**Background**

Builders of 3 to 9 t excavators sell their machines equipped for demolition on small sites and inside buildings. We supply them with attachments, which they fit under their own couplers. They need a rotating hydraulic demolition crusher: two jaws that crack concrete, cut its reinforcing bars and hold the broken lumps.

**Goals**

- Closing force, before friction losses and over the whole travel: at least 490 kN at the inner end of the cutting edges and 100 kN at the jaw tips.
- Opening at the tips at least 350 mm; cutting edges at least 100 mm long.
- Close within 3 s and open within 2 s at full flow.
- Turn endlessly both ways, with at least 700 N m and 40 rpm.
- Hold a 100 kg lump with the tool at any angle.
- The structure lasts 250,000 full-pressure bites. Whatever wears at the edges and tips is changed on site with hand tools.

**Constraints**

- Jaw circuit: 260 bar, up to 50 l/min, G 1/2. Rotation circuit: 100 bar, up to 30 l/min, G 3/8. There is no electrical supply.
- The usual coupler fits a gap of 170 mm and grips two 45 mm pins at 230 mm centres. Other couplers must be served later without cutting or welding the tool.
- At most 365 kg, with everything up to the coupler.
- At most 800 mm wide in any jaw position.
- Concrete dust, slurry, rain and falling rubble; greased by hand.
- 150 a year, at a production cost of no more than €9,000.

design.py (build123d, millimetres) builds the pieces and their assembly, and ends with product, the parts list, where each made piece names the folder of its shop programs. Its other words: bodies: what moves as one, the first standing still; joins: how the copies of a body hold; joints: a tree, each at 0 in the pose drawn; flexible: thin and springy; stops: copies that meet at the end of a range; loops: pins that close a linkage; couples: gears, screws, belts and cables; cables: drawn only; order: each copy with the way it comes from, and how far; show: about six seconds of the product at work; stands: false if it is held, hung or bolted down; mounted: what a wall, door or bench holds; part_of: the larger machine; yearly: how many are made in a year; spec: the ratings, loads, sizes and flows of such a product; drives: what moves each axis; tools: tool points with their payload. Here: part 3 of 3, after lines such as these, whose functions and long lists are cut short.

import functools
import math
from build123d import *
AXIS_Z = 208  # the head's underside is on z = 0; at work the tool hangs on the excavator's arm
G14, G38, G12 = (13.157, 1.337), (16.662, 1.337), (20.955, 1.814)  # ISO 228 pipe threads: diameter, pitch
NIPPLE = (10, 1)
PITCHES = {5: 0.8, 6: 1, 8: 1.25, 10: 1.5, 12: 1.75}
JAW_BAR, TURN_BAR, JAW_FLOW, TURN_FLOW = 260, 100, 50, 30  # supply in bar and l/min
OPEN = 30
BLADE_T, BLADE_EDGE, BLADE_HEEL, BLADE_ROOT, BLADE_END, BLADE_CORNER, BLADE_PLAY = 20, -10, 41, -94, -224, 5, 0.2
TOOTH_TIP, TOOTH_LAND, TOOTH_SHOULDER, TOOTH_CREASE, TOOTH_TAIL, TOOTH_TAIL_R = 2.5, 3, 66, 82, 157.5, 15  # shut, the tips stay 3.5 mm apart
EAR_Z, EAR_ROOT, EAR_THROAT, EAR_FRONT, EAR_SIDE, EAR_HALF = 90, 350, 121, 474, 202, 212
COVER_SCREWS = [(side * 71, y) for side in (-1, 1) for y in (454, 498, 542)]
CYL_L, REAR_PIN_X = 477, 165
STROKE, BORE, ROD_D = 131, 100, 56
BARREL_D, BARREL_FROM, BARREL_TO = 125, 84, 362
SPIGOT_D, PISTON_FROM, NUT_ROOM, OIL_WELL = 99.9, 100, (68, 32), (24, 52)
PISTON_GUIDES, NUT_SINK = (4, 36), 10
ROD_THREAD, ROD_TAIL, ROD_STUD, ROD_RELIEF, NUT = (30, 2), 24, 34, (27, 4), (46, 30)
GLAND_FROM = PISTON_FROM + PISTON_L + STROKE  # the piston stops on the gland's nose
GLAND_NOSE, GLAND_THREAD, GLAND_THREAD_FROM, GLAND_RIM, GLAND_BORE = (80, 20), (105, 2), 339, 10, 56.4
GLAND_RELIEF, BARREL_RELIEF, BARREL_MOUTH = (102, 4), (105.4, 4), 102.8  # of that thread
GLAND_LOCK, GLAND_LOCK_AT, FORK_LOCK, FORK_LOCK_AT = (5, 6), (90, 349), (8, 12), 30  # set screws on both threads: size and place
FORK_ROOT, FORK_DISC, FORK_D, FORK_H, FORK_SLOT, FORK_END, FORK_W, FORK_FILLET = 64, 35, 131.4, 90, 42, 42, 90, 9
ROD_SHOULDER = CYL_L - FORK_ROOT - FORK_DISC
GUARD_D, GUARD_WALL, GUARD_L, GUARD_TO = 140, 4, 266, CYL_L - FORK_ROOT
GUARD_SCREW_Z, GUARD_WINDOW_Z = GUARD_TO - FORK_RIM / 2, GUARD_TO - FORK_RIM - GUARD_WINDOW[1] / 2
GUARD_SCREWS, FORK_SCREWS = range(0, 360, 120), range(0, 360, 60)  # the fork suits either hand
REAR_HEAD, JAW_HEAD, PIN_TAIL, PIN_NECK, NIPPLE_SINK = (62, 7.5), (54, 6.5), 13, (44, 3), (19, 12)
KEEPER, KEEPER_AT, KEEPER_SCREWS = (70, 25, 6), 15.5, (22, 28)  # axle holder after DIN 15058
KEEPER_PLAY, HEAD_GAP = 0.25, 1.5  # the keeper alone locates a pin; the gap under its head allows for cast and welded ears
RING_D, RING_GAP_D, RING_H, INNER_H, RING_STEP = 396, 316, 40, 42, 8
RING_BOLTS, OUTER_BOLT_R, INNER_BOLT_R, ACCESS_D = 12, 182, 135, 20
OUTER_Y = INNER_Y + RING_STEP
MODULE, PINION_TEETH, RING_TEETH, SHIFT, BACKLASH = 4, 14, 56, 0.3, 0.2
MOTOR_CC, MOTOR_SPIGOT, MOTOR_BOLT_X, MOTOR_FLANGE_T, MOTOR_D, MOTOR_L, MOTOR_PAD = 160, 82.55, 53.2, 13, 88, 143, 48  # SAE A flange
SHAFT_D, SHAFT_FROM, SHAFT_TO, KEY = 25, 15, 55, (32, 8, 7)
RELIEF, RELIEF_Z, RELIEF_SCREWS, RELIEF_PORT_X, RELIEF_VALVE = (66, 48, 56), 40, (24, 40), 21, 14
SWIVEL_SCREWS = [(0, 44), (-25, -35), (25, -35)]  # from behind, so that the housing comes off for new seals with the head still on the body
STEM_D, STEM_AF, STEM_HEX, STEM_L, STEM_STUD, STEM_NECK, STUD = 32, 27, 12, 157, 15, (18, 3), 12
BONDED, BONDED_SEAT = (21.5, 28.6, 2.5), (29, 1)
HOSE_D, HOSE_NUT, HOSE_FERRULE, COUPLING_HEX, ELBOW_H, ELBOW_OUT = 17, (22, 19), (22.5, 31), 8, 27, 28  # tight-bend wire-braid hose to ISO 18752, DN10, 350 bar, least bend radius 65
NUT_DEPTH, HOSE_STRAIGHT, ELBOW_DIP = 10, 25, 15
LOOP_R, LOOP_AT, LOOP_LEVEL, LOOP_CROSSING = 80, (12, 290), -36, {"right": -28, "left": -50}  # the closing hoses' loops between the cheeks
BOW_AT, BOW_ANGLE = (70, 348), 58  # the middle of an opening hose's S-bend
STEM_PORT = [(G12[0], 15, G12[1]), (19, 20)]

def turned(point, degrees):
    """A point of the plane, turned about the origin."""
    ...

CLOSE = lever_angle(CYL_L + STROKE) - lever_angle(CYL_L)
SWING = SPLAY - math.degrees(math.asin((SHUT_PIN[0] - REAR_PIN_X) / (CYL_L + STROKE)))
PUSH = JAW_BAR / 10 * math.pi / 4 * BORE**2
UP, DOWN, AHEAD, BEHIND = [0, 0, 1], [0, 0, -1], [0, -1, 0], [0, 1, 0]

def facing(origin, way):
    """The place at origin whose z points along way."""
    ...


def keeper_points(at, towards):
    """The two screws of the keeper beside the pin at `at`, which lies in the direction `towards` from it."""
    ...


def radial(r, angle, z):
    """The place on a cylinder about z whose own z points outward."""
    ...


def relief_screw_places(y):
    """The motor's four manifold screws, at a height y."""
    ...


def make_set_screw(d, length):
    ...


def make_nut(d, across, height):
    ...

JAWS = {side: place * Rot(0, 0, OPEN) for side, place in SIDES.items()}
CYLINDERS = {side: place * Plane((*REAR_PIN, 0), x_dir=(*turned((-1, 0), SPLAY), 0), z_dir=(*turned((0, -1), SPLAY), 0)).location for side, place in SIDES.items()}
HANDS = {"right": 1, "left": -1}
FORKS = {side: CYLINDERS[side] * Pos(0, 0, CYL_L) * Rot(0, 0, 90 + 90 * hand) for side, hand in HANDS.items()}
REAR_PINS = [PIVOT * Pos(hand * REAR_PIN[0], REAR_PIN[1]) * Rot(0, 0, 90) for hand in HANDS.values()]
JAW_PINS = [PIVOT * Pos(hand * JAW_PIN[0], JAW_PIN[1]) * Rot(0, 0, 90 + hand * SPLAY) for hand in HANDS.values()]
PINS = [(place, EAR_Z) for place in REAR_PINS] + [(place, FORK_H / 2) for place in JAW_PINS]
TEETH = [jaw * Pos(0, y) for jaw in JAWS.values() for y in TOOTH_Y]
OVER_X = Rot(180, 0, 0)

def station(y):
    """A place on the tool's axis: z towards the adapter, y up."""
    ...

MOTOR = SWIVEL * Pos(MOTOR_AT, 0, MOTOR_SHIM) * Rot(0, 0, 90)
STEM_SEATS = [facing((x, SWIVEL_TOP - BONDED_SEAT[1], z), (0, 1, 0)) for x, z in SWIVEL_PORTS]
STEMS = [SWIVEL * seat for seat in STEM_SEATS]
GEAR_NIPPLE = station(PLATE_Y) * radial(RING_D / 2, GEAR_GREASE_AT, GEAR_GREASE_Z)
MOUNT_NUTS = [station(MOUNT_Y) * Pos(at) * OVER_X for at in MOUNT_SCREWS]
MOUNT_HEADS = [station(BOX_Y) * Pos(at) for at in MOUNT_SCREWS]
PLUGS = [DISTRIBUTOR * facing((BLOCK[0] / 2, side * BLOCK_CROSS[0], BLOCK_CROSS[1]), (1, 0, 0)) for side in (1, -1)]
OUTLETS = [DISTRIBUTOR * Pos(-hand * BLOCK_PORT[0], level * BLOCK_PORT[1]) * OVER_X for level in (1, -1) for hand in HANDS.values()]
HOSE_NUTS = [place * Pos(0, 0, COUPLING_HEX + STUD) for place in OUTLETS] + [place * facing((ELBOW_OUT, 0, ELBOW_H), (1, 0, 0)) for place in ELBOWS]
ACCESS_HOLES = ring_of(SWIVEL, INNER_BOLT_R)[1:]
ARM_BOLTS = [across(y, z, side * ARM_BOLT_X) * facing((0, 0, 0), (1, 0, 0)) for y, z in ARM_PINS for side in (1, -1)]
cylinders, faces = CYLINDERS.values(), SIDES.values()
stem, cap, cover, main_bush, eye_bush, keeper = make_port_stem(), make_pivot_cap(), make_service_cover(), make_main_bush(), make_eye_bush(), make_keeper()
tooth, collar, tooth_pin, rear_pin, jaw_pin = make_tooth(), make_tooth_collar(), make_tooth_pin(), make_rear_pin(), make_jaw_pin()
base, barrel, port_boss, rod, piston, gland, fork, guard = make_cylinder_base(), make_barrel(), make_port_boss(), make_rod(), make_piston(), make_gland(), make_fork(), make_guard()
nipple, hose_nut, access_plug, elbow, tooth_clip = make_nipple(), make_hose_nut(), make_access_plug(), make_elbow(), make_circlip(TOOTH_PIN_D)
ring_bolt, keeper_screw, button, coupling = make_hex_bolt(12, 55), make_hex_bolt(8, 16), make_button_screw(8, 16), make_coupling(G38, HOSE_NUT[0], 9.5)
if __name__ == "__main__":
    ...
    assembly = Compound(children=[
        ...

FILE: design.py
        *[at * Pos(0, 0, PISTON_FROM + NUT_SINK - NUT[1]) * make_nut(ROD_THREAD[0], *NUT) for at in cylinders],  # Piston nut

        *[at * radial(GLAND_THREAD[0] / 2, *GLAND_LOCK_AT) * make_set_screw(*GLAND_LOCK) for at in cylinders],  # Gland set screw
        *[at * fork for at in FORKS.values()],  # Fork
        *[at * radial(ROD_THREAD[0] / 2, FORK_LOCK_AT, GUARD_SCREW_Z - CYL_L) * make_set_screw(*FORK_LOCK) for at in FORKS.values()],  # Fork set screw
        *[at * guard for at in cylinders],  # Guard
        *[at * radial(GUARD_D / 2, angle, GUARD_SCREW_Z) * button for at in cylinders for angle in GUARD_SCREWS],  # Guard screw
        *[at * Pos(0, 0, EAR_Z + HEAD_GAP) * rear_pin for at in REAR_PINS],  # Rear pin
        *[at * Pos(0, 0, FORK_H / 2 + HEAD_GAP) * jaw_pin for at in JAW_PINS],  # Jaw pin
        *[at * Pos(0, 0, z + HEAD_GAP + head[1] - NIPPLE_SINK[1]) * nipple for (at, z), head in zip(PINS, 2 * [REAR_HEAD] + 2 * [JAW_HEAD])],  # Grease nipple
        *[at * OVER_X * Pos(0, 0, z) * keeper for at, z in PINS],  # Keeper
        *[at * OVER_X * Pos(x, y, z + KEEPER[2]) * keeper_screw for at, z in PINS for x, y in keeper_points((0, 0), 0)],  # Keeper screw
        GEAR_NIPPLE * nipple,  # Grease nipple-8
    ])


# ---------------------------------------------------------------- Product

GREY, BLACK, DARK, NAVY, ZINC = "#4f5a62 paint", "#1b1c1f paint", "#3a4148 paint", "#2b343e paint", "zinc steel"
S355, WEAR, CRMO, C45, BRONZE, URETHANE = "structural steel S355", "wear steel 450 HB", "alloy steel 42CrMo4", "steel C45", "phosphor bronze", "TPU"
SLEWING_RING = "slewing ring, sealed four-point ball bearing 396 x 50, 56 internal teeth of module 4"
ORBITAL_MOTOR = f"orbital hydraulic motor {MOTOR_CC} cm3, SAE A flange, 25 mm keyed shaft on needle bearings, {TURN_BAR} bar"
COUPLING = "straight stud coupling G {} with captive seal, 60 degree cone, 350 bar"
CHEEKS, SHELLS = ["Upper cheek-1", "Lower cheek-1"], ["Head shell-1", "Lower shell-1"]
RATIO = RING_TEETH / PINION_TEETH
TURN_TORQUE = MOTOR_CC * TURN_BAR / (20 * math.pi) * RATIO  # N m, before losses
BITE, THROAT = 490000, -BLADE_ROOT
CLOSING_TIME = 2 * math.pi / 4 * BORE**2 * STROKE / (JAW_FLOW * 1e6 / 60)


def named(name, *numbers):
    return [f"{name}-{n}" for n in numbers]


def series(name, last, first=1):
    return named(name, *range(first, last + 1))


def point(place, *at):
    return list((place * Pos(*at)).position)


def way(place, direction=UP):
    return list((place * Pos(*direction)).position - place.position)


def thread(size, start, end, male=False):
    return {"male": male, "d": size[0], "pitch": size[1], "from": list(start), "to": list(end)}


def axial(size, start, end, male=False):
    return thread(size, (0, 0, start), (0, 0, end), male)


def port(size, place, depth):
    return thread(size, point(place, 0, 0, 0), point(place, 0, 0, -depth))


def made(name, material, finish, *threads):
    return {name: {"folder": name.lower().replace(" ", "_"), "material": material, "finish": finish, **({"threads": list(threads)} if threads else {})}}


def bought(name, material, finish, grams, *threads):
    return {"bought": name, "material": material, "finish": finish, "grams": grams, **({"threads": list(threads)} if threads else {})}


def put(names, side=None, travel=None, **more):
    return {"put": [names] if isinstance(names, str) else names, **({"from": side, "travel": travel} if side else {}), **more}


def group(name, *steps):
    return {"group": name, "steps": list(steps)}


def pair(name, k):
    """The two copies that belong to side k: 1 is right, 2 is left."""
    return named(name, 2 * k - 1, 2 * k)


def trio(name, k):
    return series(name, 3 * k, 3 * k - 2)


def quartet(name, k):
    return series(name, 4 * k, 4 * k - 3)


def barrel_parts(k):
    return [*[f"{name}-{k}" for name in ("Cylinder base", "Barrel", "Port boss", "Gland", "Gland set screw", "Gland O-ring", "Gland back-up ring", "Buffer seal", "Rod seal", "Wiper")],
            *named("Elbow", k, 2 + k), *named("Hose nut", 4 + k, 6 + k), *pair("Rod guide ring", k), *pair("Eye bush", k + 1)]


def rod_parts(k):
    return [*[f"{name}-{k}" for name in ("Rod", "Rod O-ring", "Piston", "Piston seal", "Piston nut", "Fork", "Fork set screw", "Guard", "Jaw pin")],
            *pair("Piston guide ring", k), *trio("Guard screw", k), f"Grease nipple-{5 + k}", f"Keeper-{2 + k}", *pair("Keeper screw", 2 + k)]


def jaw_parts(k):
    return [f"Eye bush-{k}", *quartet("Tooth collar", k), *pair("Tooth", k), *pair("Tooth pin", k), *quartet("Tooth circlip", k)]


def cylinder_steps(k, side):
    """Builds one cylinder on the bench, and pins it between body and jaw."""
    place = CYLINDERS[side]
    out, back, ports = way(place), way(place, DOWN), way(place, (1, 0, 0))
    return [
        # The port boss is welded on before the barrel is honed, the base after it.
        group(f"{side} barrel", put(f"Barrel-{k}"), put(f"Port boss-{k}", ports, 20), put(f"Cylinder base-{k}", back, 30),
              put(f"Eye bush-{2 * k + 1}", UP, 60), put(f"Eye bush-{2 * k + 2}", DOWN, 60)),
        group(f"{side} gland", put(f"Gland-{k}"), put(pair("Rod guide ring", k), in_place="wound"), put(f"Buffer seal-{k}", in_place="opened"), put(f"Rod seal-{k}", in_place="opened"),
              put(f"Wiper-{k}", in_place="opened"), put(f"Gland back-up ring-{k}", in_place="wound"), put(f"Gland O-ring-{k}", back, 60)),
        group(f"{side} piston", put(f"Piston-{k}"), put(f"Piston seal-{k}", in_place="opened"), put(pair("Piston guide ring", k), in_place="wound")),
        # With the fork in a vice, 900 N m on the nut tightens both of the rod's threads.
        group(f"{side} ram", put(f"Fork-{k}"), put(f"Rod-{k}", back, 50), put(f"@{side} gland", back, 310), put(f"Rod O-ring-{k}", back, 70), put(f"@{side} piston", back, 100),
              put(f"Piston nut-{k}", back, 50), put(f"Fork set screw-{k}", way(FORKS[side] * radial(1, FORK_LOCK_AT, 0)), 60)),
        # The gland is screwed home with the rod drawn out, to make room for the face spanner
        group(f"{side} cylinder", put(f"@{side} barrel"), put(f"@{side} ram", out, 320), put(f"Gland set screw-{k}", way(place * radial(1, *GLAND_LOCK_AT)), 20),
              put(named("Elbow", k, 2 + k), ports, 30), *[put(f"Hose nut-{n + 1}", way(HOSE_NUTS[n]), 20) for n in (3 + k, 5 + k)], put(f"Guard-{k}", out, 380),
              *[put(name, way(place * radial(1, angle, 0)), 30) for name, angle in zip(trio("Guard screw", k), GUARD_SCREWS)]),
        put(f"@{side} cylinder", way(place, (-1, 0, 0)), 260),
        put(f"Rear pin-{k}", UP, 220), put(f"Jaw pin-{k}", UP, 130), put(named("Grease nipple", 3 + k, 5 + k), UP, 30),
        put(f"Keeper-{k}", path=[[0, 10, 0], [0, 0, -30]]), put(f"Keeper-{2 + k}", path=[[10 * v for v in back], [0, 0, -30]]),
        put([*pair("Keeper screw", k), *pair("Keeper screw", 2 + k)], DOWN, 30),
    ]


def collar_steps(k):
    collars = quartet("Tooth collar", k)
    above, below = (collars[::2], collars[1::2])[::1 if k == 1 else -1]
    return [put(above, UP, 30), put(below, DOWN, 30)]


def thrust_steps(washer, seal):
    """A jaw's two thrust washers, each with its dust seal stretched round it."""
    return [put(name, side, 20) for names in (series(washer, 2), series(seal, 2)) for name, side in zip(names, (UP, DOWN))]


def tooth_steps(k, side):
    clips = quartet("Tooth circlip", k)
    above, below = (clips[::2], clips[1::2])[::1 if k == 1 else -1]
    return [put(pair("Tooth", k), way(JAWS[side], (-1, 0, 0)), 130), put(pair("Tooth pin", k), UP, 100), put(above, UP, 20), put(below, DOWN, 20)]


def hose(side, first, last, *between):
    """From a nut on the distributor to one on a cylinder; it leaves both ferrules straight."""
    reach = HOSE_NUT[1] - NUT_DEPTH + HOSE_FERRULE[1]
    start = [["body", point(first, 0, 0, z), way(first)] for z in (reach, reach + HOSE_STRAIGHT)]
    end = [[f"{side} barrel", point(last, 0, 0, z), way(last, DOWN)] for z in (reach + HOSE_STRAIGHT, reach)]
    return {"d": HOSE_D, "finish": "black rubber", "through": [*start, *between, *end]}


def hose_bow(side):
    """An opening hose lies in an S, which leaves it slack to shorten under pressure."""
    hand, (x, y) = HANDS[side], BOW_AT
    return [f"{side} barrel", [hand * x, y, AXIS_Z], [*turned((0, -1), hand * BOW_ANGLE), 0]]


def hose_loop(side):
    """A closing hose runs forward on the far side, and turns back to its cylinder's base; the two cross at the bottom, one over the other."""
    hand, (x, y) = HANDS[side], LOOP_AT
    return [["body", [hand * (x - LOOP_R), y, AXIS_Z + LOOP_LEVEL], AHEAD], ["body", [hand * x, y - LOOP_R, AXIS_Z + LOOP_CROSSING[side]], [hand, 0, 0]]]


product = {
    "name": "Rotating hydraulic demolition crusher",
    "yearly": 150,
    "part_of": "excavator",
    "stands": False,
    "mounted": series("Adapter pin", 2),
    "pieces": {
        **{name: entry for plate in ("Head plate", "Head shell", "Lower shell", "Head flange", "Body flange", "Body web", "Pivot sleeve", "Tooth collar", "Keeper", "Port boss") for name, entry in made(plate, S355, GREY).items()},
        **{name: entry for plate in ("base", "box", "deck", "side", "lug", "boss", "tie") for name, entry in made(f"Adapter {plate}", S355, NAVY).items()},
        **{name: entry for plate in ("Left jaw", "Right jaw", "Upper hub plate", "Lower hub plate") for name, entry in made(plate, WEAR, GREY).items()},
        **{name: entry for pin in ("Tooth", "Tooth pin", "Rear pin", "Jaw pin") for name, entry in made(pin, CRMO, GREY).items()},
        **made("Main pin", CRMO, "ground steel"),
        **made("Adapter pin", CRMO, ZINC),
        **made("Upper cheek", "cast steel", GREY),
        **made("Lower cheek", "cast steel", GREY),
        **made("Service cover", "mild steel S235", DARK),
        **made("Rating plate", "aluminium 5052-H32", "aluminium"),
        **made("Left blade", "tool steel O1", GREY),
        **made("Right blade", "tool steel O1", GREY),
        **made("Pivot cap", C45, GREY),
        **made("Main bush", "case-hardening steel 16MnCr5", "ground steel"),
        **made("Middle bush", "case-hardening steel 16MnCr5", "ground steel"),
        **made("Blade shim", "steel DC01", ZINC),
        **made("Inner washer", BRONZE, "bronze"),
        **made("Outer washer", BRONZE, "bronze"),
        **made("Eye bush", "case-hardening steel 16MnCr5", "ground steel"),
        **made("Cylinder base", "cast steel", GREY),
        **made("Barrel", S355, GREY, axial(GLAND_THREAD, BARREL_TO, GLAND_THREAD_FROM)),
        **made("Gland", C45, "blackened steel", axial(GLAND_THREAD, GLAND_THREAD_FROM, BARREL_TO - GLAND_RELIEF[1], True)),
        **made("Piston", C45, "steel"),
        **made("Rod", CRMO, "chrome", axial(ROD_THREAD, PISTON_FROM - ROD_TAIL, PISTON_FROM + NUT_SINK, True), axial(ROD_THREAD, ROD_SHOULDER + ROD_STUD, ROD_SHOULDER + ROD_RELIEF[1], True)),
        **made("Fork", CRMO, GREY, axial(ROD_THREAD, -FORK_ROOT - FORK_DISC, -FORK_ROOT)),
        **made("Guard", "mild steel S235", BLACK),
        **made("Pinion", "case-hardening steel 16MnCr5", "steel"),
        **made("Pinion washer", S355, ZINC),
        **made("Motor shim", "mild steel S235", ZINC),
        **made("Swivel housing", C45, "blackened steel", *[port(G12, seat, STEM_PORT[0][1]) for seat in STEM_SEATS]),
        **made("Swivel spindle", CRMO, "chrome"),
        **made("Swivel washer", BRONZE, "bronze"),
        **made("Port plate", S355, GREY),
        **made("Distributor", C45, ZINC),
        **made("Port stem", C45, "blackened steel", axial(G12, -STEM_STUD, -STEM_NECK[1], True), axial(G12, STEM_L, STEM_L - STEM_PORT[0][1])),
        "Outer ring": bought(SLEWING_RING, CRMO, GREY, 13000, port(NIPPLE, radial(RING_D / 2, -75, RING_H / 2), 8)),
        "Inner ring": bought(SLEWING_RING, CRMO, "steel", 11500),
        "Motor": bought(ORBITAL_MOTOR, "cast iron", BLACK, 6000, *[port((8, PITCHES[8]), at, 15) for at in relief_screw_places(-MOTOR_PAD)]),
        "Motor shaft": bought(ORBITAL_MOTOR, "steel", "steel", 400, axial((8, PITCHES[8]), -SHAFT_TO, 18 - SHAFT_TO)),
        "Relief block": bought(f"dual cross-line relief valve for orbital motors, flanged, with face seals, G 3/8, set to {TURN_BAR} bar", "steel", ZINC, 1350,
                               *[port(G38, facing((side * RELIEF_PORT_X, -MOTOR_PAD - RELIEF[1], RELIEF_Z), (0, -1, 0)), 14) for side in (-1, 1)]),
        "Key": bought("parallel key DIN6885 A 8 x 7 x 32, steel C45", C45, "steel", 13),
        "Hose coupling": bought(COUPLING.format("3/8"), "steel", ZINC, 42, axial(G38, 0, -STUD, True), axial(G38, COUPLING_HEX, COUPLING_HEX + STUD, True)),
        "Rotation connector": bought(COUPLING.format("3/8"), "steel", ZINC, 42, axial(G38, 0, -STUD, True)),  # the carrier's hoses screw onto these and the jaw connectors
        "Jaw connector": bought(COUPLING.format("1/2"), "steel", ZINC, 68, axial(G12, 0, -STUD, True)),
        "Elbow": bought("adjustable stud elbow G 3/8 with captive seal, 60 degree cone, 350 bar", "steel", DARK, 130, axial(G38, 0, -STUD, True), thread(G38, (ELBOW_OUT, 0, ELBOW_H), (ELBOW_OUT - STUD, 0, ELBOW_H), True)),
        "Hose nut": bought("crimped hose end DN10, swivel nut G 3/8, 330 bar", "steel", DARK, 105, axial(G38, -NUT_DEPTH, 0)),
        "Plug": bought("port plug G 1/4 with captive seal, hexagon socket 6, 400 bar", "steel", ZINC, 21, axial(G14, 0, -STUD, True)),
        "Access plug": bought("ribbed dust plug for a 20 mm hole, with a pull stub, nitrile", "rubber NBR", "black rubber", 4.8),
        "Gland set screw": bought("set screw with brass tip M5 x 6, socket 2.5", "steel", "blackened steel", 0.6, axial((5, PITCHES[5]), 1.2, GLAND_LOCK[1], True)),
        "Fork set screw": bought("set screw with brass tip M8 x 12, socket 4", "steel", "blackened steel", 3, axial((8, PITCHES[8]), 1.9, FORK_LOCK[1], True)),
        "Stem seal": bought("sealing washer G 1/2, steel with a nitrile lip, 400 bar", "steel", ZINC, 3.9),
        "Grease nipple": bought("cone-head lubricating nipple M10 x 1", "steel", ZINC, 6.1, axial(NIPPLE, 0, -5.5, True)),
        "Rotary seal": bought("rotary seal 45 x 54 x 4.2, double-acting, polyurethane, 350 bar", URETHANE, "#b8452c plastic", 3),
        "Rod seal": bought("hydraulic rod seal 56 x 71 x 10, polyurethane u-cup, 400 bar", URETHANE, "blue", 14.4),
        "Buffer seal": bought("hydraulic buffer seal 56 x 71 x 6.3, polyurethane, 400 bar", URETHANE, "blue", 9),
        "Wiper": bought("rod wiper 56 x 64 x 5/8, ISO 6195 type A, polyurethane", URETHANE, "blue", 5.4),
        "Piston seal": bought("double-acting piston seal 100 x 84.5 x 6.3, polyurethane, 400 bar", URETHANE, "blue", 14),
        "Rod guide ring": {**bought("guide strip 15 x 1.5 for a 56 mm rod, bronze-filled PTFE", "PTFE", "#6b5236 plastic", 12), "flexible": True},
        "Piston guide ring": {**bought("guide strip 15 x 1.5 for a 100 mm bore, bronze-filled PTFE", "PTFE", "#6b5236 plastic", 21), "flexible": True},
        "Swivel guide ring": {**bought("guide strip 10 x 1.5 for a 45 mm shaft, bronze-filled PTFE", "PTFE", "#6b5236 plastic", 6.5), "flexible": True},
        "Gland back-up ring": {**bought("back-up ring 93.6 x 100 x 1.5, cut, PTFE, 400 bar", "PTFE", "white plastic", 3.2), "flexible": True},
        "Piston nut": bought("all-metal lock nut M30 x 2, ISO 10513, class 10", "steel", "blackened steel", 260, axial(ROD_THREAD, 0, NUT[1])),
        "Swivel shim": bought("shim ring 45 x 55 x 1, steel, DIN 988", "steel", "steel", 6.2),
        "Swivel circlip": {**bought("shaft circlip DIN 471 45 x 1.75, groove 42.5 x 1.85", "spring steel", "blackened spring steel", 7.2), "flexible": True},
        "Tooth circlip": {**bought("shaft circlip DIN 471 25 x 1.2, groove 23.9 x 1.3", "spring steel", "blackened spring steel", 1.8), "flexible": True},
        "Mount dowel": {"bought": "ISO2338 10x30"},
        "Cap dowel": {"bought": "ISO2338 8x20"},
        "Distributor dowel": {"bought": "ISO2338 6x16"},
        # O-rings are nitrile, 90 Shore.
        "Distributor O-ring": {"bought": "ORING 15x2"},
        "Gland O-ring": {"bought": "ORING 93x4"},
        "Rod O-ring": {"bought": "ORING 27x3"},
        "Swivel O-ring": {"bought": "ORING 44x3"},
        "Dust seal": {"bought": "ORING 120x5"},
        "Inner dust seal": {"bought": "ORING 138x5"},
        # Hexagon bolts are class 10.9 and cap screws 12.9, which are never plated; nuts are class 10 and washers 300 HV.
        # All screws without a lock nut go in with thread locker.
        "Cross bolt": {"bought": "ISO4017 M10x80"},
        "Cross nut": {"bought": "ISO7040 M10"},
        "Mount washer": {"bought": "ISO7089 M12"},
        "Mount screw": {"bought": "ISO4017 M12x60", "finish": "blackened steel"},
        "Mount nut": {"bought": "ISO4032 M12", "finish": ZINC},
        "Port plate screw": {"bought": "ISO7380 M6x16", "finish": "blackened steel"},
        "Ring bolt": {"bought": "ISO4017 M12x55", "finish": GREY},
        "Ring screw": {"bought": "ISO4762 M12x50"},
        "Motor screw": {"bought": "ISO4762 M12x30"},
        "Pinion screw": {"bought": "ISO4762 M8x20"},
        "Relief screw": {"bought": "ISO4762 M8x60"},
        "Swivel screw": {"bought": "ISO4762 M8x110"},
        "Distributor screw": {"bought": "ISO4762 M8x90"},
        "Cover screw": {"bought": "ISO7380 M8x16", "finish": "blackened steel"},
        "Guard screw": {"bought": "ISO7380 M8x16", "finish": ZINC},
        "Cap screw": {"bought": "ISO4762 M10x25", "finish": GREY},
        "Right blade screw": {"bought": "ISO4762 M12x25", "finish": GREY},
        "Left blade screw": {"bought": "ISO10642 M10x35", "finish": GREY},
        "Keeper screw": {"bought": "ISO4017 M8x16", "finish": GREY},
    },
    "bodies": {
        "head": ["Head plate-1"],
        "pinion": ["Motor shaft-1", "Key-1", "Pinion-1", "Pinion washer-1", "Pinion screw-1"],
        "body": [*CHEEKS, "Body web-1", "Body flange-1", "Inner ring-1", *series("Ring screw", RING_BOLTS), "Swivel spindle-1", "Swivel shim-1", "Swivel circlip-1", "Distributor-1", "Main pin-1", "Rating plate-1",
                 *[copy for name in ("Distributor O-ring", "Distributor screw", "Distributor dowel", "Plug", "Swivel washer", "Service cover", "Pivot sleeve", "Pivot cap", "Cap dowel", "Rear pin", "Keeper") for copy in series(name, 2)],
                 *[copy for name in ("Hose coupling", "Hose nut", "Keeper screw") for copy in series(name, 4)], *series("Cover screw", 2 * len(COVER_SCREWS)), *series("Cap screw", 8), *series("Grease nipple", 5, 2)],
        "right jaw": ["Right jaw-1", "Upper hub plate-1", "Lower hub plate-1", "Right blade-1", "Blade shim-1", *series("Right blade screw", 3), *series("Main bush", 2), *series("Outer washer", 2),
                      *series("Dust seal", 2), *jaw_parts(1)],
        "left jaw": ["Left jaw-1", "Left blade-1", "Blade shim-2", *series("Left blade screw", 3), *series("Middle bush", 2), *series("Inner washer", 2), *series("Inner dust seal", 2), *jaw_parts(2)],
        **{f"{side} barrel": barrel_parts(k) for k, side in enumerate(HANDS, 1)},
        **{f"{side} rod": rod_parts(k) for k, side in enumerate(HANDS, 1)},
    },
    "joins": [  # welds are MAG fillets or bevelled butts; the hub plates' bevels are filled under fillets of 8 mm throat, and flush along the back; the beads aren't drawn
        *[[shell, other, "weld"] for shell in SHELLS for other in ("Head plate-1", "Head flange-1")],
        *[[box, other, "weld"] for box in series("Adapter box", 2) for other in ("Adapter base-1", "Adapter deck-1")],
        [*SHELLS, "weld"],
        [*series("Adapter box", 2), "weld"],
        *[[side, other, "weld"] for k, side in enumerate(series("Adapter side", 2), 1) for other in ("Adapter deck-1", "Adapter tie-1", *named("Adapter boss", k, k + 2))],
        *[[lug, other, "weld"] for k, lug in enumerate(series("Adapter lug", 2), 1) for other in ("Adapter deck-1", *named("Adapter boss", k, k + 2))],
        *[[cheek, other, "weld"] for k, cheek in enumerate(CHEEKS, 1) for other in ("Body flange-1", "Body web-1", f"Pivot sleeve-{k}")],
        *[["Right jaw-1", other, "weld"] for other in ("Upper hub plate-1", "Lower hub plate-1", *quartet("Tooth collar", 1))],
        *[["Left jaw-1", other, "weld"] for other in quartet("Tooth collar", 2)],
        *[[f"Barrel-{k}", f"{other}-{k}", "weld"] for k in (1, 2) for other in ("Cylinder base", "Port boss")],
        *[[bush, hub, "press"] for bush, hub in zip(series("Main bush", 2) + series("Middle bush", 2), ("Upper hub plate-1", "Lower hub plate-1", *named("Left jaw", 1, 1)))],
        *[[f"{washer}-{k}", f"{bush}-{k}", "press"] for washer, bush in (("Outer washer", "Main bush"), ("Inner washer", "Middle bush")) for k in (1, 2)],
        *[[bush, eye, "press"] for bush, eye in zip(series("Eye bush", 6), ("Right jaw-1", "Left jaw-1", *named("Cylinder base", 1, 1, 2, 2)))],
        *[[dowel, "Head flange-1", "press"] for dowel in series("Mount dowel", 2)],
        *[[f"Cap dowel-{k}", f"Pivot sleeve-{k}", "press"] for k in (1, 2)],
        *[[dowel, "Swivel spindle-1", "press"] for dowel in series("Distributor dowel", 2)],
        *[[plug, "Head plate-1", "press"] for plug in series("Access plug", len(ACCESS_HOLES))],
        *[[f"{seal}-{k}", f"Gland-{k}", "press"] for seal in ("Buffer seal", "Rod seal", "Wiper") for k in (1, 2)],
        *[[clip, f"Tooth pin-{k}", "snap"] for k in range(1, 5) for clip in pair("Tooth circlip", k)],
        ["Swivel circlip-1", "Swivel spindle-1", "snap"],
        ["Rating plate-1", "Service cover-1", "glue"],
    ],
    "joints": [
        {"name": "rotation", "type": "hinge", "on": "head", "moves": "body", "at": point(station(OUTER_Y), 0, 0, RING_H / 2), "axis": BEHIND},
        {"name": "pinion", "type": "hinge", "on": "head", "moves": "pinion", "at": point(MOTOR, 0, 0, 0), "axis": BEHIND},
        *[joint for side, hand in HANDS.items() for joint in (
            {"name": f"{side} jaw", "type": "hinge", "on": "body", "moves": f"{side} jaw", "at": [0, 0, AXIS_Z], "axis": [0, 0, -hand], "range": [0, CLOSE]},
            {"name": f"{side} swing", "type": "hinge", "on": "body", "moves": f"{side} barrel", "at": point(CYLINDERS[side], 0, 0, 0), "axis": [0, 0, -hand], "range": [0, SWING]},
            {"name": f"{side} stroke", "type": "slide", "on": f"{side} barrel", "moves": f"{side} rod", "at": point(CYLINDERS[side], 0, 0, GLAND_FROM), "axis": way(CYLINDERS[side]), "range": [0, STROKE]})],
    ],
    "loops": [{"between": [f"{side} rod", f"{side} jaw"], "at": point(CYLINDERS[side], 0, 0, CYL_L), "axis": UP} for side in HANDS],
    "couples": [{"follows": "pinion", "drive": "rotation", "ratio": RATIO, "between": ["Pinion-1", "Inner ring-1"]}],
    "stops": [{"joint": f"{side} stroke", "at": at, "between": [f"Piston-{k}", f"{end}-{k}"]} for k, side in enumerate(HANDS, 1) for at, end in ((0, "Cylinder base"), (STROKE, "Gland"))],
    "drives": [
        {"joint": "rotation", "by": ["Motor-1", "Motor shaft-1"], "rated": round(0.8 * TURN_TORQUE, -1), "peak": round(0.85 * TURN_TORQUE, -1), "speed": round(TURN_FLOW * 1000 / MOTOR_CC / RATIO * 6)},
        # The strokes are rated closing; they open with 69% of that force and 1.45 times the speed, and share one supply, so either jaw may lead
        *[{"joint": f"{side} stroke", "by": [f"Barrel-{k}", f"Piston-{k}"], "rated": round(0.9 * PUSH, -3), "peak": round(0.95 * PUSH, -3), "speed": round(STROKE / CLOSING_TIME)} for k, side in enumerate(HANDS, 1)],
    ],
    "tools": [{"on": "Tooth-2", "at": point(TEETH[1], TOOTH_TIP, 0, 0), "payload_kg": 100}],
    # There are no electrics: the carrier's valves switch both circuits, and its lock lever cuts them.
    # Jaws, 260 bar, 50 l/min: jaw connectors (G 1/2), port stems, the swivel's two galleries, the spindle's two ways, distributor,
    #   then a DN10 hose to each cylinder's base (shuts) and one to each rod side (opens).
    # Rotation, 100 bar, 30 l/min: rotation connectors (G 3/8), cross-line relief block, orbital motor.
    # Oil trapped by the carrier's valves holds both; over the relief's setting the head slips, so that a bite can't twist the gears.
    "cables": [
        *[hose(side, HOSE_NUTS[k], HOSE_NUTS[4 + k], hose_bow(side)) for k, side in enumerate(HANDS)],
        *[hose(side, HOSE_NUTS[3 - k], HOSE_NUTS[6 + k], *hose_loop(side)) for k, side in enumerate(HANDS)],
    ],
    "order": [
        group("head", put("Head plate-1"), put("Head shell-1", BEHIND, 30), put("Lower shell-1", BEHIND, 110), put("Head flange-1", BEHIND, 30)),
        put("@head"),
        group("spindle", put("Swivel spindle-1"), put(series("Distributor dowel", 2), AHEAD, 20), put("Swivel washer-1", BEHIND, 130)),
        group("swivel", put("Swivel housing-1"), put([*series("Rotary seal", 3), *series("Swivel O-ring", 2)], in_place="opened"), put(series("Swivel guide ring", 2), in_place="wound"),
              put("@spindle", AHEAD, 130), put("Swivel washer-2", BEHIND, 20), put("Swivel shim-1", BEHIND, 20), put("Swivel circlip-1", BEHIND, 20)),
        put("@swivel", BEHIND, 190), put(series("Swivel screw", len(SWIVEL_SCREWS)), BEHIND, 130), put("Grease nipple-8", way(GEAR_NIPPLE), 20),
        group("distributor", put("Distributor-1"), put(series("Distributor O-ring", 2), BEHIND, 10), put(series("Hose coupling", 4), AHEAD, 30)),
        put("@distributor", AHEAD, 30), put(series("Distributor screw", 2), AHEAD, 130),
        put(["Outer ring-1", "Inner ring-1"], AHEAD, 160), put(series("Ring bolt", RING_BOLTS), AHEAD, 70), put("Grease nipple-1", way(station(0) * radial(1, -75, 0)), 20),
        group("upper cheek", put("Upper cheek-1"), put("Pivot sleeve-1", UP, 70)), group("lower cheek", put("Lower cheek-1"), put("Pivot sleeve-2", DOWN, 70)),
        group("frame", put("@lower cheek"), put("Body web-1", UP, 70), put("@upper cheek", UP, 30), put("Body flange-1", BEHIND, 30), put("Cap dowel-1", UP, 40), put("Cap dowel-2", DOWN, 40)),
        put("@frame", AHEAD, 130), put(series("Ring screw", RING_BOLTS), BEHIND, 220),
        put(series("Access plug", len(ACCESS_HOLES)), BEHIND, 20), put(series("Plug", 2), way(PLUGS[0]), 30),
        put(series("Hose nut", 4), AHEAD, 20),
        group("rotation drive", put(["Motor-1", "Motor shaft-1"]), put("Motor shim-1", AHEAD, 70), put("Key-1", way(MOTOR, BEHIND), 20), put("Pinion-1", AHEAD, 60), put("Pinion washer-1", AHEAD, 20),
              put("Pinion screw-1", AHEAD, 30)),
        put("@rotation drive", BEHIND, 200), put(series("Motor screw", 2), BEHIND, 150),
        put("Port plate-1", path=[[0, 0, -20], [0, 130, 0]]), put(series("Port plate screw", 4), UP, 30),
        put(series("Stem seal", 2), UP, 180), put(series("Port stem", 2), UP, 190), put(series("Jaw connector", 2), UP, 30),
        group("right jaw", put("Right jaw-1"), put("Upper hub plate-1", UP, 30), put("Lower hub plate-1", DOWN, 30), *collar_steps(1), put("Main bush-1", UP, 60), put("Main bush-2", DOWN, 60),
              *thrust_steps("Outer washer", "Dust seal"), put("Eye bush-1", UP, 60), *[put(name, way(JAWS["right"], (-1, 0, 0)), 70) for name in ("Blade shim-1", "Right blade-1")],
              put(series("Right blade screw", 3), UP, 50)),
        group("left jaw", put("Left jaw-1"), *collar_steps(2), put("Middle bush-1", UP, 40), put(["Middle bush-2", "Eye bush-2"], DOWN, 60), *thrust_steps("Inner washer", "Inner dust seal"),
              put("Blade shim-2", UP, 30), put("Left blade-1", UP, 30), put(series("Left blade screw", 3), UP, 50)),
        group("jaws", put("@right jaw"), put("@left jaw", [-1, 0, 0], 200)),
        put("@jaws", AHEAD, 220), put("Main pin-1", UP, 250), put("Pivot cap-1", UP, 80), put("Pivot cap-2", DOWN, 80),
        put([*quartet("Cap screw", 1), "Grease nipple-2"], UP, 50), put([*quartet("Cap screw", 2), "Grease nipple-3"], DOWN, 50),
        *[step for k, side in enumerate(HANDS, 1) for step in cylinder_steps(k, side)],
        *[step for k, side in enumerate(HANDS, 1) for step in tooth_steps(k, side)],
        put("Service cover-1", UP, 50), put(series("Cover screw", 6), UP, 50), put("Rating plate-1", UP, 40), put("Service cover-2", DOWN, 50), put(series("Cover screw", 12, 7), DOWN, 50),
        group("adapter", put("Adapter deck-1"), put(series("Adapter lug", 2), BEHIND, 30), put(series("Adapter side", 2), BEHIND, 30), put("Adapter tie-1", [1, 0, 0], 380),
              put(named("Adapter boss", 1, 3), [1, 0, 0], 120), put(named("Adapter boss", 2, 4), [-1, 0, 0], 120), put("Adapter box-1", AHEAD, 30), put("Adapter box-2", AHEAD, 90), put("Adapter base-1", AHEAD, 30)),
        put(series("Mount dowel", 2), BEHIND, 40), put("@adapter", BEHIND, 80),
        # The deck and the ring stand over both ends of the mounting bolts, which are tightened to 110 N m from the side, with ring spanners.
        put(series("Mount washer", len(MOUNT_HEADS)), BEHIND, 20), put(series("Mount screw", len(MOUNT_HEADS)), BEHIND, 62),
        put(series("Mount washer", 2 * len(MOUNT_HEADS), len(MOUNT_HEADS) + 1), AHEAD, 20), put(series("Mount nut", len(MOUNT_NUTS)), AHEAD, 20),
        group("relief valve", put("Relief block-1"), put(series("Rotation connector", 2), way(MOTOR, AHEAD), 30)),
        put("@relief valve", way(MOTOR, AHEAD), 70), put(series("Relief screw", 4), way(MOTOR, AHEAD), 70),
        put(series("Adapter pin", 2), [1, 0, 0], 430), put(series("Cross bolt", 4), way(ARM_BOLTS[0]), 90), put(series("Cross nut", 4), way(ARM_BOLTS[0], DOWN), 20),
    ],
    "show": [
        {"move": {"right stroke": STROKE, "left stroke": STROKE}, "seconds": CLOSING_TIME},
        {"move": {"rotation": 90}, "seconds": 1},
        {"move": {"right stroke": 0, "left stroke": 0}, "seconds": 1.8},
        {"move": {"rotation": 0}, "seconds": 1},
    ],
    "spec": {
        "grams": 365000,
        "mates": [["Port stem-1", "G1/2"], ["Port stem-2", "G1/2"], ["Relief block-1", "G3/8"]],
        "loads": [{"in": copy, "bar": JAW_BAR} for copy in ("Barrel-1", "Barrel-2", "Swivel housing-1")],
        "work": [{"drive": f"{side} stroke", "by": "fluid", "out": f"{side} jaw", "travel": OPEN, "newtons": BITE * THROAT, "rated": round(PUSH)} for side in HANDS],
        "flows": [{"of": "hydraulic oil", "bar": JAW_BAR, "in": point(stem, 0, 0, BONDED[2] + STEM_L + COUPLING_HEX), "out": point(outlet, 0, 0, COUPLING_HEX), "bore": 9}
                  for stem, outlet in zip(STEMS, OUTLETS[::2])]
                 + [{"of": "hydraulic oil", "bar": JAW_BAR, "in": point(nut, 0, 0, HOSE_FERRULE[1]), "out": point(CYLINDERS["right"], *room), "bore": 8}
                    for nut, room in ((HOSE_NUTS[4], (0, (BORE + ROD_D) / 4, GLAND_FROM - STROKE / 2)), (HOSE_NUTS[6], (0, NUT_ROOM[0] / 2 - 8, PISTON_FROM - NUT_ROOM[1] + 6)))],
    },
}
